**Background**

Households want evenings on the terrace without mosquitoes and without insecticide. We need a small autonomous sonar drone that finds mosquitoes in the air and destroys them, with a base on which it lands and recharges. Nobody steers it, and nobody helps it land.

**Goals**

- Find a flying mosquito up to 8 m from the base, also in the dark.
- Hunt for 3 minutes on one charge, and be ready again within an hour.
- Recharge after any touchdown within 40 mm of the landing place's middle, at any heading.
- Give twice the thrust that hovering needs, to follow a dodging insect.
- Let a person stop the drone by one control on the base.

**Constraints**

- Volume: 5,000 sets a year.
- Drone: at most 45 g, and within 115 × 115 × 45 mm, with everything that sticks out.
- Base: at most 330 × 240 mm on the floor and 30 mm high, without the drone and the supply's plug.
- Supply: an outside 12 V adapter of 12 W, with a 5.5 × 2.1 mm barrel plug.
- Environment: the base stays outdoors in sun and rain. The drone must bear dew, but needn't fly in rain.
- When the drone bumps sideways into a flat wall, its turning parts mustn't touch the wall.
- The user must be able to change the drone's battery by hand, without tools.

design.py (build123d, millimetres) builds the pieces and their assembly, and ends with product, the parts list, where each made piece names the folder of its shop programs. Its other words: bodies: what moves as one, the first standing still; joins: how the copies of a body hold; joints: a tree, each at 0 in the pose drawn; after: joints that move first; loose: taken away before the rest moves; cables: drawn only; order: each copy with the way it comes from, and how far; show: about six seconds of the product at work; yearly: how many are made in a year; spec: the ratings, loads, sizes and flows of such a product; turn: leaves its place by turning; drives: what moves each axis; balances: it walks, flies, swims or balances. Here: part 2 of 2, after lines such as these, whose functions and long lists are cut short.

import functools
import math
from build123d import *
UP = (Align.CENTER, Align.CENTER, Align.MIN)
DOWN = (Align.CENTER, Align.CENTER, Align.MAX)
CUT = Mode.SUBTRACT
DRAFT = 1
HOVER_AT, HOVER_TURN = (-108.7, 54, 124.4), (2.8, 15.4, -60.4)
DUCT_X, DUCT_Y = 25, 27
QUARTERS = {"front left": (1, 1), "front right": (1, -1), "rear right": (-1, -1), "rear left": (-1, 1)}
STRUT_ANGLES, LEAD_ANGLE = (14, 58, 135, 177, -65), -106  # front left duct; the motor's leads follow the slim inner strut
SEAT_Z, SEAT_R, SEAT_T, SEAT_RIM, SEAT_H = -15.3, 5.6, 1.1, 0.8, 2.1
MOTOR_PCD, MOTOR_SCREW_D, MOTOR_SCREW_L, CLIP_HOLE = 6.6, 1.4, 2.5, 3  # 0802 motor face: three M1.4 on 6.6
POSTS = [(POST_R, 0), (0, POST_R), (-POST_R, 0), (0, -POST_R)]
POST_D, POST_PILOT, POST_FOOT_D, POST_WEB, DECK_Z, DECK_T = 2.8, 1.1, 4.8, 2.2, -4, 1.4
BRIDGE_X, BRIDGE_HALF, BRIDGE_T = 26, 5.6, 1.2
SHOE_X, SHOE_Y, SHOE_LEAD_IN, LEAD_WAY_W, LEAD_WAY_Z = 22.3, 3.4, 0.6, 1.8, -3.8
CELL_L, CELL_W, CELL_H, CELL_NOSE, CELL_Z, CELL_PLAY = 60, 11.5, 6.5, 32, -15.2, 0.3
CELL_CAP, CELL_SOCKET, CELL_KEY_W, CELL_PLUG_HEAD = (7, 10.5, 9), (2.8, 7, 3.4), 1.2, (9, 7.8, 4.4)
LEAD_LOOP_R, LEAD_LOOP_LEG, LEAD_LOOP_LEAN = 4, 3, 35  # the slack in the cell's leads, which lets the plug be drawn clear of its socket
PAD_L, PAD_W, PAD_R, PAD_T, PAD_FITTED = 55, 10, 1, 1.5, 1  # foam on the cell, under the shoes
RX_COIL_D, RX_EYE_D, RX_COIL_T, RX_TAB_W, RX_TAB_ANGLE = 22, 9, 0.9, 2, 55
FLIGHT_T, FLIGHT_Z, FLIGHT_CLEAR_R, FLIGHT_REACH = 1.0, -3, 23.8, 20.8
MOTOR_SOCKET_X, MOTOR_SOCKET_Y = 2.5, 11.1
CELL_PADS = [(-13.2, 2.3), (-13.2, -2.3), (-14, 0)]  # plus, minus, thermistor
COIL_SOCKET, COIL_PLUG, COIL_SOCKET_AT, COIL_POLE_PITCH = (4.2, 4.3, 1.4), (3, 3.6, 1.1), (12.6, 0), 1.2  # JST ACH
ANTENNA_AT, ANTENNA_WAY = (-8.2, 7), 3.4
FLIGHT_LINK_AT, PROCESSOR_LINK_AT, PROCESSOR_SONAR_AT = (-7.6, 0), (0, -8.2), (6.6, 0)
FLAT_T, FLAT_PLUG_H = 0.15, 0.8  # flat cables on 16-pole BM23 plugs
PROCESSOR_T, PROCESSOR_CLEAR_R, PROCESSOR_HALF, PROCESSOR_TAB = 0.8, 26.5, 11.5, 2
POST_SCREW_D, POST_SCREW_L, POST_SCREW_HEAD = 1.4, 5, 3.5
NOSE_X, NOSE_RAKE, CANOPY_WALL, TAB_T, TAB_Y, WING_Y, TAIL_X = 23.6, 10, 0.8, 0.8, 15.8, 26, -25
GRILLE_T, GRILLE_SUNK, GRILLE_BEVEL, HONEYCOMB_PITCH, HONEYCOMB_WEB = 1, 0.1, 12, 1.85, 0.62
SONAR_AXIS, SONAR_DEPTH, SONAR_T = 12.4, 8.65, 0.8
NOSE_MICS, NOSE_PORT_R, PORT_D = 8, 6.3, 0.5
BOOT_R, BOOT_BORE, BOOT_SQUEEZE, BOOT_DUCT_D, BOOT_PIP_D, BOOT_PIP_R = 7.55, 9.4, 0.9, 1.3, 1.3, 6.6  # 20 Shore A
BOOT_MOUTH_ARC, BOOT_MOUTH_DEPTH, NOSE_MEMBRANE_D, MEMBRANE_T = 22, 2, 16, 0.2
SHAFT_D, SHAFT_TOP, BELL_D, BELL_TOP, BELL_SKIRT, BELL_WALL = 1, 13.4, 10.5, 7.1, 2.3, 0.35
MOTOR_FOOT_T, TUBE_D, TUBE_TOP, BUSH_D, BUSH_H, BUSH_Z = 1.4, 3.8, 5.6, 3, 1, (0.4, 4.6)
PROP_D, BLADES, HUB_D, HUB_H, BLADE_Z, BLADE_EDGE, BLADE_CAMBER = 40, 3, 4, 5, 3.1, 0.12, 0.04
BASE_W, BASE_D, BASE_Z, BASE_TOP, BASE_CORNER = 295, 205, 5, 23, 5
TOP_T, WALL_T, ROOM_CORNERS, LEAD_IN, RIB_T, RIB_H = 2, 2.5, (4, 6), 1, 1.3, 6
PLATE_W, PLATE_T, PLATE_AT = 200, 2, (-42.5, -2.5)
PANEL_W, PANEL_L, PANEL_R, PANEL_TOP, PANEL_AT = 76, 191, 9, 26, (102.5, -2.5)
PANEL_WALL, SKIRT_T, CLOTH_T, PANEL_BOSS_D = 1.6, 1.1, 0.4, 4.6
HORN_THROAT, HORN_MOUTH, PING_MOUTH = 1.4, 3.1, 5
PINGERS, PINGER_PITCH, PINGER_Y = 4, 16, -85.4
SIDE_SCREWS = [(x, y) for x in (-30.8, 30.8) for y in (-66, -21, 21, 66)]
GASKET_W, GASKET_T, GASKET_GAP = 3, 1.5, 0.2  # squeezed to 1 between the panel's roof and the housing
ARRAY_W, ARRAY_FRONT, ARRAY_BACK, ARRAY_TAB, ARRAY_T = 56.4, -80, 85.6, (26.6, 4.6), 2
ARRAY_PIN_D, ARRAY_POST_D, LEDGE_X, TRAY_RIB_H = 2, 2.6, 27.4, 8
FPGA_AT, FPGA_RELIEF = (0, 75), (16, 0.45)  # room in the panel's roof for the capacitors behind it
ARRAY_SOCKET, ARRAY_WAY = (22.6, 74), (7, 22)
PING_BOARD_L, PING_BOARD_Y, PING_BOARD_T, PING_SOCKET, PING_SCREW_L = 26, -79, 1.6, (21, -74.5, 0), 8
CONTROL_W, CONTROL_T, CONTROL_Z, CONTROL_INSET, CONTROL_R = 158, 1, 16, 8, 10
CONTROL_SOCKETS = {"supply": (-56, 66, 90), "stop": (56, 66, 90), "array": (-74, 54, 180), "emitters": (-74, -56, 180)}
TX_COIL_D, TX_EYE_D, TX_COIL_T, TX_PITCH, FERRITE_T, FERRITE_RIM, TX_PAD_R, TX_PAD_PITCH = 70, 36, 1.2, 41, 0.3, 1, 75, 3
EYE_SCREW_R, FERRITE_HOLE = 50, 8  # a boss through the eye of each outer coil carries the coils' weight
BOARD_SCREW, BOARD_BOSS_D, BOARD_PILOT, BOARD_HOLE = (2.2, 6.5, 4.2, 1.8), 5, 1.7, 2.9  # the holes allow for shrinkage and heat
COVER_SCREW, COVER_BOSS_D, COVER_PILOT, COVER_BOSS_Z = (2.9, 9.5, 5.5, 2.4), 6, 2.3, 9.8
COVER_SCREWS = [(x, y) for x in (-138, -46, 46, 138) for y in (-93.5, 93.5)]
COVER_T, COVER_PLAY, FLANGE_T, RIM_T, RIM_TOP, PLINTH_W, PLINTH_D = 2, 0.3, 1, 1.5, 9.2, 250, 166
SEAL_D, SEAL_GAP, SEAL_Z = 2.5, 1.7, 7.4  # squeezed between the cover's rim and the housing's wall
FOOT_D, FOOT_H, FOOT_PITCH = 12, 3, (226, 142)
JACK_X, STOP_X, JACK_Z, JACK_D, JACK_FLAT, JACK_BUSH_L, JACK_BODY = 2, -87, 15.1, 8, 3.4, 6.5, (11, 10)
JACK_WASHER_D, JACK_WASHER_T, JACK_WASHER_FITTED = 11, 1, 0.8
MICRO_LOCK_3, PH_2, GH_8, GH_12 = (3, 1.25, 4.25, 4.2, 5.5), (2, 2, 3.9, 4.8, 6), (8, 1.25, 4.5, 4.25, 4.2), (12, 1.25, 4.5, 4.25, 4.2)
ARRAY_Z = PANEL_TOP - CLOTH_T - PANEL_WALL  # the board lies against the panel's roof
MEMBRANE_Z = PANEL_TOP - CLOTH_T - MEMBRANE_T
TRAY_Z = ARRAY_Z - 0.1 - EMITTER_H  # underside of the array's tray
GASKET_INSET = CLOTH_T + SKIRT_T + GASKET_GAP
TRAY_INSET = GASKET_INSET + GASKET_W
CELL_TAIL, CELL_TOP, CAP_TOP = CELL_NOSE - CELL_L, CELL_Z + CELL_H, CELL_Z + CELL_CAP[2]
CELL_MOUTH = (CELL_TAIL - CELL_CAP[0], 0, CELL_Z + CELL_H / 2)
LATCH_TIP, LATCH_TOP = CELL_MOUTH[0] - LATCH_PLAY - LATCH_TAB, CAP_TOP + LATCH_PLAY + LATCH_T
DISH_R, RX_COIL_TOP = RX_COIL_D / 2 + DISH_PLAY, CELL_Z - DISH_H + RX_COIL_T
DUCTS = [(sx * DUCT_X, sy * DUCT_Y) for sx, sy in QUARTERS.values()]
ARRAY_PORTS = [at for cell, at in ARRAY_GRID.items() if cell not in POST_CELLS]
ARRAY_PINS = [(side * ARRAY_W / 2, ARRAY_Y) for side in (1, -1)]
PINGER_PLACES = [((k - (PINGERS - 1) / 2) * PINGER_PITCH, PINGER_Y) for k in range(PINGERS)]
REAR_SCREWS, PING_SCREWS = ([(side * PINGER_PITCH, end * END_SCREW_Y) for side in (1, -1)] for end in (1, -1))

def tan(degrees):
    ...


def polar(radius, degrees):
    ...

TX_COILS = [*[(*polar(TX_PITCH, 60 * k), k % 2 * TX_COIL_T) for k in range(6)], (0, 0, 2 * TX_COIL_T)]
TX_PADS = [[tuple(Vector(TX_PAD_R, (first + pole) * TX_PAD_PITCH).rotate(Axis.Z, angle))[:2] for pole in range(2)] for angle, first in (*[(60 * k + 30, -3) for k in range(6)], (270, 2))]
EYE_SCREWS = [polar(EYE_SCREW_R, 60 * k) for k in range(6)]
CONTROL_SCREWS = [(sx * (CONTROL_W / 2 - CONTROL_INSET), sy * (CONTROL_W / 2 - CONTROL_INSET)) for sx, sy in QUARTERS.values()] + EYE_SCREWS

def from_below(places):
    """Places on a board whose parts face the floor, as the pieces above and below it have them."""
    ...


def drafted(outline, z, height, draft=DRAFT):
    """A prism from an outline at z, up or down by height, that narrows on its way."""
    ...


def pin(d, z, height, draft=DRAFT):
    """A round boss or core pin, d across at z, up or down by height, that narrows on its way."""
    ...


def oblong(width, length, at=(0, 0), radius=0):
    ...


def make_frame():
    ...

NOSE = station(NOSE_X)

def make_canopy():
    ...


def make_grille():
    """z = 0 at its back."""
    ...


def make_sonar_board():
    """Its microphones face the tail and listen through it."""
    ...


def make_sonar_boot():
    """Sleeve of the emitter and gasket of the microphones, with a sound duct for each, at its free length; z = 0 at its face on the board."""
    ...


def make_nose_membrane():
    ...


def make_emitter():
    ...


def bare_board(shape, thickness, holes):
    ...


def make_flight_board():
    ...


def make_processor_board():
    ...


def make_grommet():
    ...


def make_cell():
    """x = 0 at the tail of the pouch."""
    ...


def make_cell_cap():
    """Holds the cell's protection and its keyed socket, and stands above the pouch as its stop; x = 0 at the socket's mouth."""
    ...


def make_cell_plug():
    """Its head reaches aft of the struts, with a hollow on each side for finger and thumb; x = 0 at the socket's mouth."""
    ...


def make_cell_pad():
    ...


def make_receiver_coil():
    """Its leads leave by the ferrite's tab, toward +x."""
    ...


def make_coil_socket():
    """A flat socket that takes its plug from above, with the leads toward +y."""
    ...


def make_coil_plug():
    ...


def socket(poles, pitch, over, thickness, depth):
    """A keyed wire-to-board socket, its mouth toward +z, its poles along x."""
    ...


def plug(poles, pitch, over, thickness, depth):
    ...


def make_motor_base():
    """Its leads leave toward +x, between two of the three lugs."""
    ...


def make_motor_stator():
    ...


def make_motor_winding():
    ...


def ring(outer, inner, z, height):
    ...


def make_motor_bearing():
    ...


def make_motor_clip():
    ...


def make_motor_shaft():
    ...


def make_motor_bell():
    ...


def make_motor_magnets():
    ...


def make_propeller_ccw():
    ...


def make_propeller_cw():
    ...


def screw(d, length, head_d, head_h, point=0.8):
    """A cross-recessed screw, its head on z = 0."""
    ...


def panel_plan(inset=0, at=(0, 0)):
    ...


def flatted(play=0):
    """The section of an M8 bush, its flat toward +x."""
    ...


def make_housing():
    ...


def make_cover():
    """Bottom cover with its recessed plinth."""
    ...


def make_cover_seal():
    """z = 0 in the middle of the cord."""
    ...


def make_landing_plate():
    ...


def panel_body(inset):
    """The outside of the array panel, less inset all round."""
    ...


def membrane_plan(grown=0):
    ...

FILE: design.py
def make_array_panel():
    """The lid under the cloth. Every microphone has the same short horn up to the membrane, above all that stands round it;
    the emitters' mouths are narrow, so that they sound the whole sky."""
    body, floor = panel_body(CLOTH_T), TRAY_Z + TOP_T
    with BuildPart() as boss:
        add(pin(PANEL_BOSS_D, ARRAY_Z, floor - ARRAY_Z))
        chamfer(boss.edges().sort_by(Axis.Z)[0], 0.3)
        add(pin(BOARD_PILOT, floor, ARRAY_Z - floor, 0.5), mode=CUT)
    with BuildPart() as peg:  # two locate the board by the middle of the array, and leave its ends free to slide
        add(pin(ARRAY_PIN_D, ARRAY_Z, 0.2 - ARRAY_T))
        chamfer(peg.edges().sort_by(Axis.Z)[0], 0.4)
    with BuildPart() as panel:
        add(body)
        add(drafted(panel_plan(CLOTH_T + SKIRT_T), BASE_TOP, ARRAY_Z - BASE_TOP), mode=CUT)
        add(drafted(membrane_plan(0.3), MEMBRANE_Z, MEMBRANE_T, 0), mode=CUT)
        add(drafted(oblong(FPGA_RELIEF[0], FPGA_RELIEF[0], FPGA_AT, 2), ARRAY_Z, FPGA_RELIEF[1], 30), mode=CUT)
        with Locations(*[(x, y, ARRAY_Z) for x, y in from_below(ARRAY_PORTS)]):
            Cone(HORN_THROAT / 2, HORN_MOUTH / 2, MEMBRANE_Z - ARRAY_Z, align=UP, mode=CUT)
        with Locations(*PINGER_PLACES):
            add(pin(PING_MOUTH, MEMBRANE_Z, ARRAY_Z - MEMBRANE_Z), mode=CUT)
        with Locations(*SIDE_SCREWS, *REAR_SCREWS, *PING_SCREWS):
            add(boss.part)
        with Locations(*ARRAY_PINS):
            add(peg.part)
    return panel.part


def make_array_membrane():
    """Stuck to the panel round every horn: sound passes, and rain runs off over the panel's edge."""
    plan = membrane_plan()
    with BuildPart() as membrane:
        extrude(plan, amount=MEMBRANE_T)
    return membrane.part


def make_array_cloth():
    outside, inside = panel_body(0), panel_body(CLOTH_T)
    with BuildPart() as cloth:
        add(outside)
        add(inside, mode=CUT)
    return cloth.part


def make_array_gasket():
    outer, inner = panel_plan(GASKET_INSET), panel_plan(TRAY_INSET)
    with BuildPart() as gasket:
        with BuildSketch():
            add(outer)
            add(inner, mode=CUT)
        extrude(amount=GASKET_T)
    return gasket.part


def array_outline():
    with BuildSketch() as shape:
        with Locations((0, (ARRAY_BACK + ARRAY_FRONT) / 2)):
            Rectangle(ARRAY_W, ARRAY_BACK - ARRAY_FRONT)
        with Locations((0, ARRAY_BACK)):  # between the panel's rear bosses
            Rectangle(*ARRAY_TAB, align=(Align.CENTER, Align.MIN))
        fillet(shape.vertices(), 1)
        with Locations(*ARRAY_PINS):
            Circle(ARRAY_PIN_D / 2 + 0.05, mode=CUT)
    return shape.sketch


def make_array_board():
    """Its parts face the floor; the microphones listen through it."""
    return bare_board(array_outline(), ARRAY_T, [(PORT_D, ARRAY_PORTS)])


def ping_outline():
    return oblong(ARRAY_W, PING_BOARD_L, (0, PING_BOARD_Y), 2)


def make_ping_board():
    """The base's emitters stand on its back, and reach up through the tray."""
    return bare_board(ping_outline(), PING_BOARD_T, [(BOARD_SCREW[0] + 0.2, PING_SCREWS)])


def control_outline():
    return oblong(CONTROL_W, CONTROL_W, radius=CONTROL_R)


def make_control_board():
    return bare_board(control_outline(), CONTROL_T, [(BOARD_HOLE, CONTROL_SCREWS)])


def make_coil_ferrite():
    with BuildPart() as sheet:
        with BuildSketch():
            RegularPolygon(TX_PITCH, 6)
            offset(amount=TX_COIL_D / 2 + FERRITE_RIM)
            with Locations(*EYE_SCREWS):
                Circle(FERRITE_HOLE / 2, mode=CUT)
        extrude(amount=FERRITE_T)
    return sheet.part


def make_transmitter_coil():
    return ring(TX_COIL_D, TX_EYE_D, 0, TX_COIL_T)


def make_foot():
    with BuildPart() as foot:
        Cone(FOOT_D / 2 - 1, FOOT_D / 2, FOOT_H, align=DOWN)
    return foot.part


def panel_part():
    """Body and bush of a part that is fitted from behind its panel; z = 0 at its shoulder."""
    bush = flatted()
    with BuildPart() as body:
        Cylinder(JACK_BODY[0] / 2, JACK_BODY[1], align=DOWN)
        extrude(bush, amount=JACK_BUSH_L)
        chamfer(body.faces().sort_by(Axis.Z)[-1].edges(), 0.4)
    return body.part


def make_power_socket():
    body = panel_part()
    with BuildPart() as jack:
        add(body)
        with Locations((0, 0, JACK_BUSH_L - 9)):
            Cylinder(2.8, 9, align=UP, mode=CUT)
            Cylinder(1.05, 8, align=UP)
    return jack.part


def make_stop_switch():
    body = panel_part()
    with BuildPart() as switch:
        add(body)
        Cylinder(2.7, JACK_BUSH_L + 4, align=UP)
        fillet(switch.edges().sort_by(Axis.Z)[-1], 0.8)
    return switch.part


def make_socket_washer():
    return ring(JACK_WASHER_D, JACK_D, 0, JACK_WASHER_T)


def make_socket_nut():
    with BuildPart() as nut:
        with BuildSketch():
            RegularPolygon(5, 6, major_radius=False)
            Circle(JACK_D / 2, mode=CUT)
        extrude(amount=2)
    return nut.part


# ---------------------------------------------------------------- Places
AIR = Location(HOVER_AT, HOVER_TURN)
CLOCKWISE = {name: sx * sy > 0 for name, (sx, sy) in QUARTERS.items()}
LEAD_TURNS = [math.degrees(math.atan2(sy * polar(1, LEAD_ANGLE)[1], sx * polar(1, LEAD_ANGLE)[0])) for sx, sy in QUARTERS.values()]
MOTORS = [AIR * Location((x, y, SEAT_Z), (0, 0, turn)) for (x, y), turn in zip(DUCTS, LEAD_TURNS)]
MOTOR_SOCKETS = [AIR * Location(Plane((sx * MOTOR_SOCKET_X, sy * MOTOR_SOCKET_Y, FLIGHT_Z), x_dir=(0, sx, 0), z_dir=(0, 0, -1))) for sx, sy in QUARTERS.values()]
COIL_CONNECTOR = AIR * Location((*COIL_SOCKET_AT, FLIGHT_Z + FLIGHT_T))
ON_NOSE = AIR * Location(NOSE)
SONAR_FRONT = ON_NOSE * Location((0, SONAR_AXIS, -SONAR_DEPTH))
SONAR_BACK = SONAR_FRONT * Location((0, 0, 0), (0, 180, 0))
ARRAY = Location((*PANEL_AT, ARRAY_Z), (0, 180, 0))
PING = Location((*PANEL_AT, TRAY_Z), (0, 180, 0))
CONTROL = Location((*PLATE_AT, CONTROL_Z), (0, 180, 0))
BACK_WALL = BASE_D / 2 + (BASE_TOP - JACK_Z) * tan(DRAFT)
JACK, STOP = (Location((x, BACK_WALL - WALL_T - JACK_WASHER_FITTED, JACK_Z), (-90, 0, 0)) for x in (JACK_X, STOP_X))


def lying(x, y, way, board_t, kind):
    """A side-entry socket on a board: its back at x, y and its mouth pointing that way."""
    return Location(Plane((x, y, board_t + kind[3] / 2), x_dir=(*polar(1, way + 90), 0), z_dir=(*polar(1, way), 0)))


SMALL_SOCKETS = [CONTROL * lying(*CONTROL_SOCKETS[name], CONTROL_T, PH_2) for name in ("supply", "stop")]
WIDE_SOCKETS = [CONTROL * lying(*CONTROL_SOCKETS["array"], CONTROL_T, GH_12), ARRAY * Location((*ARRAY_SOCKET, ARRAY_T), (0, 0, 90))]
PING_SOCKETS = [CONTROL * lying(*CONTROL_SOCKETS["emitters"], CONTROL_T, GH_8), PING * lying(*PING_SOCKET, PING_BOARD_T, GH_8)]


def point(place, x=0, y=0, z=0):
    return [round(v, 3) for v in (place * Pos(x, y, z)).position]


def heading(place, x, y, z):
    return [round(v, 5) for v in ((place * Pos(x, y, z)).position - place.position).normalized()]


if __name__ == "__main__":
    motor_base, stator, winding, bearing = make_motor_base(), make_motor_stator(), make_motor_winding(), make_motor_bearing()
    bell, magnets, shaft, clip = make_motor_bell(), make_motor_magnets(), make_motor_shaft(), make_motor_clip()
    propeller_cw, propeller_ccw, grommet, foot = make_propeller_cw(), make_propeller_ccw(), make_grommet(), make_foot()
    motor_screw, post_screw = screw(MOTOR_SCREW_D, MOTOR_SCREW_L, 2.4, 0.7, 0.15), screw(POST_SCREW_D, POST_SCREW_L, POST_SCREW_HEAD, 0.8)
    board_screw, cover_screw, ping_screw = screw(*BOARD_SCREW), screw(*COVER_SCREW), screw(BOARD_SCREW[0], PING_SCREW_L, *BOARD_SCREW[2:])
    motor_socket, small_socket, ping_socket, wide_socket = (socket(*kind) for kind in (MICRO_LOCK_3, PH_2, GH_8, GH_12))
    motor_plug, small_plug, ping_plug, wide_plug = (plug(*kind) for kind in (MICRO_LOCK_3, PH_2, GH_8, GH_12))
    emitter, transmitter_coil, socket_washer, socket_nut = make_emitter(), make_transmitter_coil(), make_socket_washer(), make_socket_nut()
    on_shaft, overturned = Location((0, 0, SHAFT_TOP - HUB_H), (0, 0, 180 / BLADES)), Location((0, 0, 0), (180, 0, 0))
    assembly = Compound(children=[
        Location((0, 0, 0)) * make_housing(),  # Housing-1
        Location((*PLATE_AT, BASE_TOP)) * make_landing_plate(),  # Landing plate-1
        Location((*PANEL_AT, 0)) * make_array_panel(),  # Array panel-1
        Location((*PANEL_AT, MEMBRANE_Z)) * make_array_membrane(),  # Array membrane-1
        Location((*PANEL_AT, 0)) * make_array_cloth(),  # Array cloth-1
        Location((*PANEL_AT, BASE_TOP)) * make_array_gasket(),  # Array gasket-1
        ARRAY * make_array_board(),  # Array board-1
        PING * make_ping_board(),  # Ping board-1
        CONTROL * make_control_board(),  # Control board-1
        Location((*PLATE_AT, CONTROL_Z)) * make_coil_ferrite(),  # Coil ferrite-1
        *[CONTROL * Location((x, y, -FERRITE_T - TX_COIL_T - z)) * transmitter_coil for x, y, z in TX_COILS],  # Transmitter coil
        *[PING * Location((x, y, 0)) * board_screw for x, y in SIDE_SCREWS + REAR_SCREWS],  # Board screw
        *[CONTROL * Location((x, y, CONTROL_T)) * board_screw for x, y in CONTROL_SCREWS],  # Board screw
        *[PING * Location((x, y, PING_BOARD_T)) * ping_screw for x, y in PING_SCREWS],  # Ping screw
        *[place * small_socket for place in SMALL_SOCKETS],  # Two-pole socket
        *[place * small_plug for place in SMALL_SOCKETS],  # Two-pole plug
        WIDE_SOCKETS[0] * wide_socket,  # Array socket-1
        WIDE_SOCKETS[1] * wide_socket,  # Upright array socket-1
        *[place * wide_plug for place in WIDE_SOCKETS],  # Array plug
        *[place * ping_socket for place in PING_SOCKETS],  # Ping socket
        *[place * ping_plug for place in PING_SOCKETS],  # Ping plug
        JACK * make_power_socket(),  # Power socket-1
        STOP * make_stop_switch(),  # Stop switch-1
        *[place * socket_washer for place in (JACK, STOP)],  # Socket washer
        *[place * Location((0, 0, JACK_WASHER_FITTED + WALL_T + 0.05)) * socket_nut for place in (JACK, STOP)],  # Socket nut
        Location((0, 0, 0)) * make_cover(),  # Bottom cover-1
        Location((0, 0, SEAL_Z)) * make_cover_seal(),  # Cover seal-1
        *[Location((x, y, COVER_BOSS_Z - COVER_T)) * overturned * cover_screw for x, y in COVER_SCREWS],  # Cover screw
        *[Location((sx * FOOT_PITCH[0] / 2, sy * FOOT_PITCH[1] / 2, FOOT_H)) * foot for sx, sy in QUARTERS.values()],  # Foot
        AIR * make_frame(),  # Frame-1
        *[place * motor_base for place in MOTORS],  # Motor base
        *[place * stator for place in MOTORS],  # Motor stator
        *[place * winding for place in MOTORS],  # Motor winding
        *[place * Location((0, 0, z)) * bearing for place in MOTORS for z in BUSH_Z],  # Motor bearing
        *[place * shaft for place in MOTORS],  # Motor shaft
        *[place * clip for place in MOTORS],  # Motor clip
        *[place * bell for place in MOTORS],  # Motor bell
        *[place * magnets for place in MOTORS],  # Motor magnets
        *[place * Location((*polar(MOTOR_PCD / 2, 60 + 120 * k), -SEAT_T)) * overturned * motor_screw for place in MOTORS for k in range(3)],  # Motor screw
        *[place * on_shaft * propeller_cw for place in MOTORS[0::2]],  # Propeller CW
        *[place * on_shaft * propeller_ccw for place in MOTORS[1::2]],  # Propeller CCW
        AIR * Location((0, 0, FLIGHT_Z)) * make_flight_board(),  # Flight board-1
        *[AIR * Location((x, y, DECK_Z)) * grommet for x, y in POSTS],  # Grommet
        *[place * motor_socket for place in MOTOR_SOCKETS],  # Motor socket
        *[place * motor_plug for place in MOTOR_SOCKETS],  # Motor plug
        AIR * make_processor_board(),  # Processor board-1
        *[AIR * Location((x, y, TAB_T if y else PROCESSOR_T)) * post_screw for x, y in POSTS],  # Post screw
        AIR * make_canopy(),  # Canopy-1
        ON_NOSE * Location((0, 0, -GRILLE_SUNK - GRILLE_T)) * make_grille(),  # Grille-1
        SONAR_BACK * make_sonar_board(),  # Sonar board-1
        ON_NOSE * Location((0, SONAR_AXIS, -GRILLE_SUNK - GRILLE_T)) * make_nose_membrane(),  # Nose membrane-1
        SONAR_FRONT * emitter,  # Emitter-1
        *[PING * Location((x, y, 0)) * overturned * emitter for x, y in PINGER_PLACES],  # Emitter
        SONAR_FRONT * Location((0, 0, -BOOT_SQUEEZE / 2)) * make_sonar_boot(),  # Sonar boot-1
        AIR * Location((0, 0, RX_COIL_TOP), (0, 0, RX_TAB_ANGLE)) * overturned * make_receiver_coil(),  # Receiver coil-1
        COIL_CONNECTOR * make_coil_socket(),  # Coil socket-1
        COIL_CONNECTOR * make_coil_plug(),  # Coil plug-1
        AIR * Location((CELL_TAIL, 0, CELL_Z)) * make_cell(),  # Cell-1
        AIR * Location(CELL_MOUTH) * make_cell_cap(),  # Cell cap-1
        AIR * Location((0, 0, CELL_TOP)) * make_cell_pad(),  # Cell pad-1
        AIR * Location(CELL_MOUTH) * make_cell_plug(),  # Cell plug-1
    ])


# ---------------------------------------------------------------- Product
def copies(name, count, first=1):
    return [f"{name}-{k}" for k in range(first, first + count)]


def male(d, pitch, length):
    return [{"male": True, "d": d, "pitch": pitch, "from": [0, 0, 0], "to": [0, 0, -length]}]


MOTOR = "brushless outrunner motor 0802, 19000 rpm/V, 1S, 1.5 A steady, 3 A peak, 9 slots 12 poles, 1 mm shaft, AWG 26 leads"
CELL = "LiPo pouch cell 1S 3.8 V 300 mAh 75C, 60 x 11.5 x 6.5, with protection, thermistor and keyed socket in a hard cap"
BUSH_THREAD = [{"male": True, "d": JACK_D, "pitch": 1, "from": [0, 0, 0], "to": [0, 0, JACK_BUSH_L]}]
DRONE_UP, DRONE_DOWN, ASTERN = (heading(AIR, *way) for way in ((0, 0, 1), (0, 0, -1), (-1, 0, 0)))
NOSE_OUT = heading(ON_NOSE, 0, 0, 1)
ROTORS = [f"{name} rotor" for name in QUARTERS]
PROPELLERS = ["Propeller CW-1", "Propeller CCW-1", "Propeller CW-2", "Propeller CCW-2"]
BASE_EMITTERS, ON_CONTROL = copies("Emitter", PINGERS, 2), [*copies("Two-pole socket", 2), "Array socket-1", "Ping socket-1"]
TURNING = [[f"Motor {part}-{k}" for part in ("shaft", "clip", "bell", "magnets")] for k in range(1, 5)]
STANDING = [[f"Motor {part}-{k}" for part in ("base", "stator", "winding")] + copies("Motor bearing", 2, 2 * k - 1) for k in range(1, 5)]
# One climb from the middle of the landing plate, and the bank on the way.
GLIDE = Vector(HOVER_AT) - Vector(*PLATE_AT, BASE_TOP + PLATE_T - SEAT_Z + SEAT_H)
BANK, BANK_AXIS = Vector(DRONE_UP).get_angle(Vector(0, 0, 1)), Vector(DRONE_UP).cross(Vector(0, 0, 1)).normalized()


def cable(d, finish, body, place, points, start, end):
    """A lead through points about a place, leaving and arriving along start and end."""
    ways = [start, *[Vector(b) - Vector(a) for a, b in zip(points, points[2:])], end]
    return {"d": d, "finish": finish, "through": [[body, point(place, *at), heading(place, *way)] for at, way in zip(points, ways)]}


def motor_lead(sx, sy, k):
    """One of three phases: along the inner strut, under the duct and up into its plug."""
    along = lambda r, z: (DUCT_X + polar(r, LEAD_ANGLE)[0] - 0.85 * k * polar(1, LEAD_ANGLE)[1], DUCT_Y + polar(r, LEAD_ANGLE)[1] + 0.85 * k * polar(1, LEAD_ANGLE)[0], z)
    y, mouth = MOTOR_SOCKET_Y - k * MICRO_LOCK_3[1], FLIGHT_Z - MICRO_LOCK_3[4] - 1
    points = [along(2.8, SEAT_Z + 1.5), along(7, SEAT_Z + 1), along(11, SEAT_Z + 0.7), (16, 12.6 - 0.9 * k, -13.6), (8, y, -13.2), (MOTOR_SOCKET_X + 1, y, mouth - 2.4), (MOTOR_SOCKET_X, y, mouth)]
    start = polar(1, LEAD_ANGLE)
    return cable(0.8, "white plastic", "airframe", AIR, [(sx * x, sy * y, z) for x, y, z in points], (sx * start[0], sy * start[1], 0), (0, 0, 1))


def cell_lead(x, y, d):
    """From its pad, under the rear post and the rear bridge, beside the latch, and in a slack loop into the back of the cell's plug. The thermistor's rides on the plus lead."""
    side, lift = math.copysign(SHOE_Y - LEAD_WAY_W / 2, y), 0 if y else 1
    low, run, end = CELL_TOP + PAD_T + 0.9, CAP_TOP + 0.8 + lift, CELL_MOUTH[0] - CELL_PLUG_HEAD[0]
    middle = Location((end - LEAD_LOOP_LEG, side, CELL_MOUTH[2]), (90 + LEAD_LOOP_LEAN, 0, 0)) * Pos(0, LEAD_LOOP_R)
    loop = [point(middle, *polar(LEAD_LOOP_R + lift, angle)) for angle in range(70, 271, 40)] + [point(middle, LEAD_LOOP_LEG, -LEAD_LOOP_R - lift)]
    points = [(x, y, FLIGHT_Z), (x - 1.3, y, low + 1), (x - 4.6, y, low), (-BRIDGE_X, side, run), (CELL_MOUTH[0], side, run + 0.3), (LATCH_TIP, side, run), *loop]
    return cable(d, "white plastic", "airframe", AIR, points, (0, 0, -1), (1, 0, 0))


def coil_lead(side):
    """From the coil's tab, up between the flight board and the front left duct, and over the board into its plug."""
    (x, y), top, aside = polar(DISH_R + 0.4, RX_TAB_ANGLE - 2 * side), FLIGHT_Z + FLIGHT_T + COIL_SOCKET[2] - COIL_PLUG[2] / 2, side * COIL_POLE_PITCH / 2
    points = [(x, y, RX_COIL_TOP), (8.6 + aside, 9.6 - aside, -8), (10 + aside, 9.2 - aside, FLIGHT_Z), (10.6 + aside, 7.4 - aside / 2, top), (COIL_SOCKET_AT[0] + aside, COIL_SOCKET[1] / 2, top)]
    return cable(0.4, "copper", "airframe", AIR, points, (0, 0, 1), (0, -1, 0))


def antenna():
    """A quarter wave of stiff wire, from the flight board up under the canopy's roof and away from the power stages."""
    points = [(*ANTENNA_AT, FLIGHT_Z + FLIGHT_T), (-7.7, 6.4, 0.4), (-6.2, 4.4, 2.3), (-5.2, 2.4, 3.6), (-5, 1.8, 6), (-4.4, 1.6, 9), (-1, 1, 11.8), (6, 0, 15.2), (8, 0, 16.2)]
    return cable(0.5, "black plastic", "airframe", AIR, points, (0, 0, 1), (1, 0, 0.5))


def base_lead(d, finish, points, start, end):
    return cable(d, finish, "base", Location(), points, start, end)


def mouth(place, pole, kind):
    return point(place, (pole - (kind[0] - 1) / 2) * kind[1], 0, kind[4] + 1)


def coil_feed(coil, pad):
    """From the rim of a coil, at its own height, to its hole in the control board."""
    middle, end = Vector(coil[0], coil[1], -FERRITE_T - coil[2] - TX_COIL_T / 2), Vector(*pad, 0)
    way = Vector(end.X - middle.X, end.Y - middle.Y).normalized()
    return cable(0.6, "copper", "base", CONTROL, [tuple(middle + way * TX_COIL_D / 2), tuple(end - way * 2 + Vector(0, 0, min(middle.Z, -2))), tuple(end)], tuple(way), (0, 0, 1))


def panel_lead(part, place, pole, finish):
    """From a lug of the power socket or the stop switch, in a slack bow, to the control board."""
    end, start = mouth(place, pole, PH_2), point(part, 3.2 * pole - 1.6, 0, -JACK_BODY[1])
    return base_lead(1.2, finish, [start, tuple((Vector(start) + Vector(end)) / 2 - Vector(0, 0, 3.5)), end], (0, -1, 0), (0, -1, 0))


def board_lead(places, kind, pole):
    """One wire of a lead from the control board to another board."""
    (first, last), sag = places, 10.5
    start, end = mouth(first, pole, kind), mouth(last, kind[0] - 1 - pole, kind)
    return base_lead(0.9, "grey plastic", [start, (end[0] - 10, end[1], sag), end], heading(first, 0, 0, 1), heading(last, 0, 0, -1))


def flight_link(aside):
    """A track of the flat cable from the flight board, under the processor board and round its right edge."""
    low, high, edge = FLIGHT_Z + FLIGHT_T + FLAT_PLUG_H, PROCESSOR_T + FLAT_PLUG_H, -PROCESSOR_HALF
    points = [(*FLIGHT_LINK_AT, low), (FLIGHT_LINK_AT[0] + 1, -5, low + 0.2), (0, edge + 1.5, low + 0.2), (0, edge - 1.4, (low + high) / 2), (0, edge + 1, high), (*PROCESSOR_LINK_AT, high)]
    return cable(FLAT_T, "amber plastic", "airframe", AIR, [(x + aside, y, z) for x, y, z in points], (0, -1, 0), (0, 1, 0))


def sonar_link(aside):
    """A track of the flat cable from the back of the sonar board to the processor board; its loop lets the canopy be lifted while it is plugged."""
    x, _, z = point(AIR.inverse() * SONAR_BACK, 0, 0, SONAR_T + FLAT_PLUG_H)
    end_x, high = PROCESSOR_SONAR_AT[0], PROCESSOR_T + FLAT_PLUG_H
    points = [(x, 0, z), (x - 1.5, 0, z - 2), (1, 0, 7.8), (-7, 0, 7.2), (-9.5, 0, 5.2), (-7, 0, 3.4), (0, 0, 3), (end_x - 3, 0, high + 0.4), (end_x, 0, high)]
    return cable(FLAT_T, "amber plastic", "airframe", AIR, [(x, y + aside, z) for x, y, z in points], (tan(NOSE_RAKE), 0, -1), (1, 0, 0))


product = {
    "name": "Sonar mosquito drone with base station",
    "yearly": 5000,
    "balances": True,
    "pieces": {
        "Housing": {"folder": "housing", "material": "ASA", "finish": "#f4f2f1 plastic"},
        "Landing plate": {"folder": "landing_plate", "material": "acrylic", "finish": "#dcdcdd plastic"},
        "Array panel": {"folder": "array_panel", "material": "ASA", "finish": "black plastic"},
        "Array cloth": {"folder": "array_cloth", "material": "fabric", "finish": "#484647 fabric"},
        "Array membrane": {"folder": "array_membrane", "material": "fabric", "finish": "black fabric"},  # ePTFE on a polyester scrim
        "Array gasket": {"folder": "array_gasket", "material": "foam", "finish": "black foam"},
        "Array board": {"folder": "array_board", "material": "FR4", "finish": "green plastic"},
        "Ping board": {"folder": "ping_board", "material": "FR4", "finish": "green plastic"},

        "Control board": {"folder": "control_board", "material": "FR4", "finish": "green plastic"},
        "Bottom cover": {"folder": "bottom_cover", "material": "ASA", "finish": "#3a3a3c plastic"},
        "Frame": {"folder": "frame", "material": "PP", "finish": "#3f3e40 plastic"},
        "Canopy": {"folder": "canopy", "material": "PA6", "finish": "#4a494b plastic"},
        "Grille": {"folder": "grille", "material": "PA6", "finish": "#555456 plastic"},
        "Flight board": {"folder": "flight_board", "material": "FR4", "finish": "black plastic"},
        "Processor board": {"folder": "processor_board", "material": "FR4", "finish": "black plastic"},
        "Sonar board": {"folder": "sonar_board", "material": "FR4", "finish": "black plastic"},
        "Sonar boot": {"folder": "sonar_boot", "material": "silicone", "finish": "black rubber"},
        "Cell pad": {"folder": "cell_pad", "material": "foam", "finish": "#f2eeec foam"},
        "Propeller CW": {"bought": "three-blade propeller 1635, 40 mm, for a 1 mm shaft, clockwise", "material": "PC", "finish": "clear"},
        "Propeller CCW": {"bought": "three-blade propeller 1635, 40 mm, for a 1 mm shaft, anticlockwise", "material": "PC", "finish": "clear"},
        "Motor base": {"bought": MOTOR, "material": "aluminium 7075-T6", "finish": "aluminium", "grams": 0.2,
                       "threads": [{"male": False, "d": MOTOR_SCREW_D, "pitch": 0.3, "from": [*polar(MOTOR_PCD / 2, 60 + 120 * k), 0], "to": [*polar(MOTOR_PCD / 2, 60 + 120 * k), MOTOR_FOOT_T]} for k in range(3)]},
        "Motor stator": {"bought": MOTOR, "material": "electrical steel M270-35A", "finish": "steel", "grams": 0.35},
        "Motor winding": {"bought": MOTOR, "material": "copper", "finish": "copper", "grams": 0.4},
        "Motor bearing": {"bought": MOTOR, "material": "sintered bronze", "finish": "brass", "grams": 0.05},
        "Motor shaft": {"bought": MOTOR, "material": "stainless steel 420", "finish": "steel", "grams": 0.08},
        "Motor clip": {"bought": MOTOR, "material": "spring steel", "finish": "steel"},
        "Motor bell": {"bought": MOTOR, "material": "aluminium 7075-T6", "finish": "aluminium", "grams": 0.5},
        "Motor magnets": {"bought": MOTOR, "material": "neodymium magnet", "finish": "nickel", "grams": 0.32},
        "Motor screw": {"bought": "wafer-head screw M1.4x2.5 with locking patch", "material": "stainless steel 304", "finish": "steel", "threads": male(MOTOR_SCREW_D, 0.3, MOTOR_SCREW_L)},
        "Post screw": {"bought": "wide-head screw for plastics 1.4x5", "material": "stainless steel 304", "finish": "blackened steel", "threads": male(POST_SCREW_D, -0.6, POST_SCREW_L)},
        "Grommet": {"bought": "damping grommet 4.8 x 4.4, for a 1 mm board", "material": "silicone", "finish": "black rubber"},
        "Motor socket": {"bought": "Micro-Lock Plus 1.25 mm 3-pole upright socket 505568, 3.6 A", "material": "PA6", "finish": "white plastic", "grams": 0.15},
        "Motor plug": {"bought": "Micro-Lock Plus 1.25 mm 3-pole latching plug 505565, 3.6 A on AWG 26", "material": "PA6", "finish": "white plastic", "grams": 0.1},
        "Coil socket": {"bought": "JST ACH 2-pole socket BM02B-ACHSS, 2 A", "material": "PA6", "finish": "white plastic"},
        "Coil plug": {"bought": "JST ACH 2-pole plug ACHR-02V-S, 2 A", "material": "PA6", "finish": "white plastic"},
        "Nose membrane": {"bought": "self-adhesive ePTFE acoustic vent, 16 mm", "material": "fabric", "finish": "black fabric"},
        "Cell": {"bought": CELL, "material": "lithium polymer pouch", "finish": "#f2eeec plastic", "grams": 8.1},
        "Cell cap": {"bought": CELL, "material": "PA6", "finish": "white plastic", "grams": 0.4},
        "Cell plug": {"bought": "keyed battery plug, 2 poles of 15 A and a sense pole", "material": "PA6", "finish": "white plastic", "grams": 0.4},
        "Emitter": {"bought": "ultrasonic transmitter 40 kHz, 10 mm can, 20 Vpp", "material": "aluminium 1050-H14", "finish": "blackened steel", "grams": 0.7},
        "Receiver coil": {"bought": "wireless charging receiver coil 22 mm on ferrite, 47 uH", "material": "copper", "finish": "copper", "grams": 1.7},
        "Transmitter coil": {"bought": "wireless charging litz air coil 70 x 36 x 1.2, 17 turns, both leads at the rim", "material": "copper", "finish": "copper", "grams": 7.6},
        "Coil ferrite": {"bought": "self-adhesive flexible ferrite sheet 0.3 mm, cut to size", "material": "ferrite", "finish": "dark grey plastic", "grams": 22},
        "Two-pole socket": {"bought": "JST PH 2-pole side-entry socket S2B-PH-K, 2 A", "material": "PA6", "finish": "white plastic"},
        "Two-pole plug": {"bought": "JST PH 2-pole plug PHR-2, 2 A", "material": "PA6", "finish": "white plastic"},
        "Array socket": {"bought": "JST GH 12-pole side-entry socket SM12B-GHS-TB, 1 A", "material": "PA6", "finish": "white plastic"},
        "Upright array socket": {"bought": "JST GH 12-pole top-entry socket BM12B-GHS-TBT, 1 A", "material": "PA6", "finish": "white plastic"},
        "Array plug": {"bought": "JST GH 12-pole plug GHR-12V-S, 1 A", "material": "PA6", "finish": "white plastic"},
        "Ping socket": {"bought": "JST GH 8-pole side-entry socket SM08B-GHS-TB, 1 A", "material": "PA6", "finish": "white plastic"},
        "Ping plug": {"bought": "JST GH 8-pole plug GHR-08V-S, 1 A", "material": "PA6", "finish": "white plastic"},
        "Power socket": {"bought": "sealed DC jack 5.5x2.1, 5 A, rear-mounted, flatted M8x1 bush", "material": "PA6", "finish": "black plastic", "grams": 3, "threads": BUSH_THREAD},
        "Stop switch": {"bought": "sealed latching push switch, normally closed, 30 V 0.1 A, rear-mounted, flatted M8x1 bush", "material": "PA6", "finish": "red plastic", "grams": 3, "threads": BUSH_THREAD},
        "Socket washer": {"bought": "sealing washer 8 x 11 x 1", "material": "rubber EPDM", "finish": "black rubber"},
        "Socket nut": {"bought": "panel nut M8x1, 10 across flats", "material": "brass C360", "finish": "nickel", "threads": [{"male": False, "d": JACK_D, "pitch": 1, "from": [0, 0, 0], "to": [0, 0, 2]}]},
        "Cover seal": {"bought": "closed-cell EPDM foam cord 2.5 mm, joined to a ring", "material": "foam", "finish": "black foam"},
        "Board screw": {"bought": "TAPPING 2.2x6.5", "finish": "stainless steel 304"},
        "Ping screw": {"bought": "TAPPING 2.2x8", "finish": "stainless steel 304"},
        "Cover screw": {"bought": "self-sealing tapping screw 2.9x9.5, with a seal ring in its head", "material": "stainless steel 304", "finish": "steel", "threads": male(COVER_SCREW[0], -1.1, COVER_SCREW[1])},
        "Foot": {"bought": "FOOT 12x3"},
    },
    "bodies": {
        "base": ["Housing-1"],
        "airframe": ["Frame-1", "Canopy-1", "Grille-1", "Sonar board-1", "Emitter-1", "Sonar boot-1", "Flight board-1", "Processor board-1", "Cell-1", "Cell cap-1", "Cell pad-1", "Cell plug-1", "Receiver coil-1",
                     "Coil socket-1", "Coil plug-1", "Nose membrane-1", *copies("Grommet", 4), *copies("Post screw", 4), *copies("Motor screw", 12), *copies("Motor socket", 4), *copies("Motor plug", 4), *sum(STANDING, [])],
        **{rotor: [*parts, propeller] for rotor, parts, propeller in zip(ROTORS, TURNING, PROPELLERS)},
    },
    "joins": [
        ["Landing plate-1", "Housing-1", "glue"], ["Array membrane-1", "Array panel-1", "glue"], ["Array cloth-1", "Array panel-1", "glue"], ["Array gasket-1", "Housing-1", "glue"],
        ["Coil ferrite-1", "Control board-1", "glue"], *[[f"Transmitter coil-{k}", "Coil ferrite-1", "glue"] for k in (1, 3, 5)],
        *[[f"Transmitter coil-{k}", f"Transmitter coil-{other}", "glue"] for k in (2, 4, 6) for other in (k - 1, (k + 1) % 6, 7)],
        ["Cover seal-1", "Bottom cover-1", "press"],  # stretched over the rim
        *[[foot, "Bottom cover-1", "glue"] for foot in copies("Foot", 4)],
        *[[name, "Control board-1", "solder"] for name in ON_CONTROL], ["Upright array socket-1", "Array board-1", "solder"],
        *[[name, "Ping board-1", "solder"] for name in ("Ping socket-2", *BASE_EMITTERS)],
        *[[name, "Flight board-1", "solder"] for name in (*copies("Motor socket", 4), "Coil socket-1")],
        *[[propeller, f"Motor shaft-{k + 1}", "press"] for k, propeller in enumerate(PROPELLERS)],
        ["Grille-1", "Canopy-1", "weld"],  # by laser, round its rebate; the head is changed as one, by two screws and a plug
        ["Nose membrane-1", "Grille-1", "glue"], ["Emitter-1", "Sonar board-1", "solder"], ["Cell pad-1", "Cell-1", "glue"],
        ["Cell cap-1", "Cell-1", "glue"],  # by the cell's maker
        ["Cell cap-1", "Frame-1", "snap"], ["Receiver coil-1", "Frame-1", "snap"],
        # The plugs are held by their contact springs and locks, and come out by hand
        ["Cell plug-1", "Cell cap-1", "press"], ["Array plug-2", "Upright array socket-1", "press"],
        *[[f"{kind} plug-{k}", f"{kind} socket-{k}", "press"] for kind, count in (("Two-pole", 2), ("Array", 1), ("Ping", 2), ("Motor", 4), ("Coil", 1)) for k in range(1, count + 1)],
    ],
    "joints": [
        # Nothing joins drone and base: it lies on the plate, and flies free in all six ways, steered by its four rotors
        {"name": "flight", "type": "turn-slide", "on": "base", "moves": "airframe", "at": list(HOVER_AT), "axis": list(GLIDE.normalized()), "about": list(BANK_AXIS),
         "range": {"slide": [-GLIDE.length, 200], "turn": [-10, BANK + 10]}, "after": {"flight.turn": BANK}, "loose": True},
        *[{"name": rotor, "type": "hinge", "on": "airframe", "moves": rotor, "at": point(place), "axis": DRONE_DOWN if clockwise else DRONE_UP}
          for rotor, place, clockwise in zip(ROTORS, MOTORS, CLOCKWISE.values())],
    ],
    "drives": [{"joint": rotor, "by": [f"Motor stator-{k + 1}", f"Motor magnets-{k + 1}"], "rated": 0.0007, "peak": 0.0015, "speed": 45000 * 6} for k, rotor in enumerate(ROTORS)],
    # Base: 12 V, 1 A from the power socket, by the red and black leads, to the control board's fuse and diode. Its step-down gives 5 V, 1.2 A, which
    #   two pairs of the twelve-wire lead take to the array board (3.3 V for 380 microphones, 1.8 and 1.0 V for the FPGA). The same lead brings back the
    #   data and the FPGA's four ping phases; four DRV8838 on 9 V, 0.07 A, drive the four emitters at 18 Vpp by the eight-wire lead.
    #   The DRV8870 draws 0.4 A at most and swings 1 to 2 A at 140 kHz in the one of seven coils that the drone answers best: it charges anywhere within
    #   47 mm of the plate's middle.
    # Stop: the switch in the rear wall, on the two yellow leads, opens the radio module's enable line. That ends the signal without which the drone's
    #   controller sends no commands; each commutator brakes by itself when its commands end. The motors beep before they start.
    # Drone: 3.8 V from the cell, 3.5 A in hover and 12 A at most, by two white leads and the thermistor's, to the flight board and its shunt.
    #   Each motor has an EFM8BB51, six MOSFETs of 5.4 A or more, a 3.6 A plug and three AWG 26 leads (1.3 A in hover, 3 A in bursts); the controller
    #   and its BMI160 are on the same board, at 3.0 V, 0.1 A at most. One flat cable takes 3.8 V, 0.3 A, the commands and an enable line to the processor board,
    #   whose step-up (10 V, 0.02 A) and DRV8837 drive the emitter at 20 Vpp; the other takes that drive, 3.0 V, the clock and the four data lines to the
    #   eight microphones. On the plate the sonar is off, the rest sleeps, and the drone takes under 0.03 A; the receiver coil's plug brings 0.3 A through a
    #   BQ51051B, which ends the charge at 0.06 A.
    "cables": [
        *[motor_lead(sx, sy, k) for sx, sy in QUARTERS.values() for k in (-1, 0, 1)],
        *[cell_lead(x, y, d) for (x, y), d in zip(CELL_PADS, (1.3, 1.3, 0.5))],
        *[coil_lead(side) for side in (1, -1)],
        antenna(),
        *[link(aside) for link in (flight_link, sonar_link) for aside in (-0.9, -0.3, 0.3, 0.9)],
        *[coil_feed(coil, pad) for coil, pads in zip(TX_COILS, TX_PADS) for pad in pads],
        *[panel_lead(JACK, SMALL_SOCKETS[0], pole, finish) for pole, finish in enumerate(("red plastic", "black plastic"))],
        *[panel_lead(STOP, SMALL_SOCKETS[1], pole, "yellow plastic") for pole in range(2)],
        *[board_lead(places, kind, pole) for places, kind in ((WIDE_SOCKETS, GH_12), (PING_SOCKETS, GH_8)) for pole in range(kind[0])],
    ],
    "order": [
        {"put": ["Housing-1"]},
        {"put": ["Landing plate-1"], "from": [0, 0, 1], "travel": 10},
        {"put": ["Array gasket-1"], "from": [0, 0, 1], "travel": 10},
        {"group": "panel", "steps": [
            {"put": ["Array panel-1"]},
            {"put": ["Array membrane-1"], "from": [0, 0, 1], "travel": 10},
            {"put": ["Array cloth-1"], "from": [0, 0, 1], "travel": 10},
            {"group": "array", "steps": [{"put": ["Array board-1"]}, {"put": ["Upright array socket-1"], "from": [0, 0, -1], "travel": 10}]},
            {"put": ["@array"], "from": [0, 0, -1], "travel": 10}]},
        {"put": ["@panel"], "from": [0, 0, 1], "travel": 12},
        {"put": copies("Board screw", 10), "from": [0, 0, -1], "travel": 20},
        {"group": "ping", "steps": [{"put": ["Ping board-1"]}, {"put": ["Ping socket-2"], "from": [0, 0, -1], "travel": 10}, {"put": BASE_EMITTERS, "from": [0, 0, 1], "travel": 10}]},
        {"put": ["@ping"], "from": [0, 0, -1], "travel": 25},
        {"put": copies("Ping screw", 2), "from": [0, 0, -1], "travel": 20},
        *[step for k, part in enumerate(("Power socket", "Stop switch"), 1) for step in (
            {"group": part.lower(), "steps": [{"put": [f"{part}-1"]}, {"put": [f"Socket washer-{k}"], "from": [0, 1, 0], "travel": 15}]},
            {"put": [f"@{part.lower()}"], "path": [[0, -12, 0], [0, 0, -20]]})],
        {"put": copies("Socket nut", 2), "from": [0, 1, 0], "travel": 15},
        {"group": "control", "steps": [
            {"put": ["Control board-1"]},
            {"put": ON_CONTROL, "from": [0, 0, -1], "travel": 10},
            {"put": ["Coil ferrite-1"], "from": [0, 0, 1], "travel": 10},
            *[{"put": [f"Transmitter coil-{k}" for k in layer], "from": [0, 0, 1], "travel": 10} for layer in ((1, 3, 5), (2, 4, 6), (7,))]]},
        {"put": ["@control"], "from": [0, 0, -1], "travel": 20},
        {"put": copies("Board screw", len(CONTROL_SCREWS), 11), "from": [0, 0, -1], "travel": 20},
        *[{"put": [name], "path": [[7 * v for v in heading(place, 0, 0, 1)], [0, 0, -15]]}
          for name, place in zip(copies("Two-pole plug", 2) + copies("Array plug", 2) + copies("Ping plug", 2), SMALL_SOCKETS + WIDE_SOCKETS + PING_SOCKETS)],
        {"group": "cover", "steps": [{"put": ["Bottom cover-1"]}, {"put": ["Cover seal-1"], "from": [0, 0, 1], "travel": 10}]},
        {"put": ["@cover"], "from": [0, 0, -1], "travel": 15},
        {"put": copies("Cover screw", 8), "from": [0, 0, -1], "travel": 20},
        {"put": copies("Foot", 4), "from": [0, 0, -1], "travel": 10},
        {"group": "drone", "steps": [
            {"put": ["Frame-1"]},
            *[{"put": standing + turning, "from": DRONE_UP, "travel": 25} for standing, turning in zip(STANDING, TURNING)],
            {"put": copies("Motor screw", 12), "from": DRONE_DOWN, "travel": 10},
            {"put": ["Receiver coil-1"], "from": DRONE_UP, "travel": 25},
            {"group": "flight board", "steps": [{"put": ["Flight board-1"]}, {"put": copies("Motor socket", 4), "from": DRONE_DOWN, "travel": 8},
                                                {"put": ["Coil socket-1", *copies("Grommet", 4)], "from": DRONE_UP, "travel": 8}]},
            {"put": ["@flight board"], "from": DRONE_UP, "travel": 15},
            *[{"put": [f"Motor plug-{k}"], "path": [[far * v for v in heading(AIR, *way)] for far, way in ((4.7, (0, 0, -1)), (6, (0, sy, 0)), (12, (0, 0, -1)))]}
              for k, (_, sy) in enumerate(QUARTERS.values(), 1)],
            {"put": ["Coil plug-1"], "from": DRONE_UP, "travel": 10},
            {"put": ["Processor board-1"], "from": DRONE_UP, "travel": 10},
            {"put": ["Post screw-1", "Post screw-3"], "from": DRONE_UP, "travel": 10},
            {"group": "head", "steps": [
                {"put": ["Canopy-1"]},
                {"group": "sonar", "steps": [{"put": ["Sonar board-1"]}, {"put": ["Emitter-1"], "from": NOSE_OUT, "travel": 10}, {"put": ["Sonar boot-1"], "from": NOSE_OUT, "travel": 12}]},
                {"put": ["@sonar"], "from": NOSE_OUT, "travel": 15},
                {"group": "grille", "steps": [{"put": ["Grille-1"]}, {"put": ["Nose membrane-1"], "from": [-v for v in NOSE_OUT], "travel": 5}]},
                {"put": ["@grille"], "from": NOSE_OUT, "travel": 8}]},
            {"put": ["@head"], "from": DRONE_UP, "travel": 15},
            {"put": ["Post screw-2", "Post screw-4"], "from": DRONE_UP, "travel": 10},
            {"put": PROPELLERS, "from": DRONE_UP, "travel": 10},
            {"group": "cell", "steps": [{"put": ["Cell-1", "Cell cap-1"]}, {"put": ["Cell pad-1"], "from": DRONE_UP, "travel": 5}]},
            {"put": ["@cell"], "from": ASTERN, "travel": 85},
            {"put": ["Cell plug-1"], "from": ASTERN, "travel": 20}]},
        {"put": ["@drone"], "from": [0, 0, 1], "travel": 30},
    ],
    "show": [
        {"move": {**{rotor: 1080 for rotor in ROTORS}, "flight.slide": 50, "flight.turn": -8}, "seconds": 1.5, "steady": True},
        {"move": {**{rotor: 2160 for rotor in ROTORS}, "flight.slide": -20, "flight.turn": BANK + 8}, "seconds": 1.5, "steady": True},
        {"move": {**{rotor: 2880 for rotor in ROTORS}, "flight.slide": -70, "flight.turn": BANK}, "seconds": 1, "steady": True},
        {"move": {**{rotor: 3600 for rotor in ROTORS}, "flight.slide": -GLIDE.length}, "seconds": 1.2},
        {"move": {**{rotor: 4680 for rotor in ROTORS}, "flight.slide": -60}, "seconds": 1.2},
    ],
    "spec": {"grams": 600, "volts": 12, "watts": 12},
}
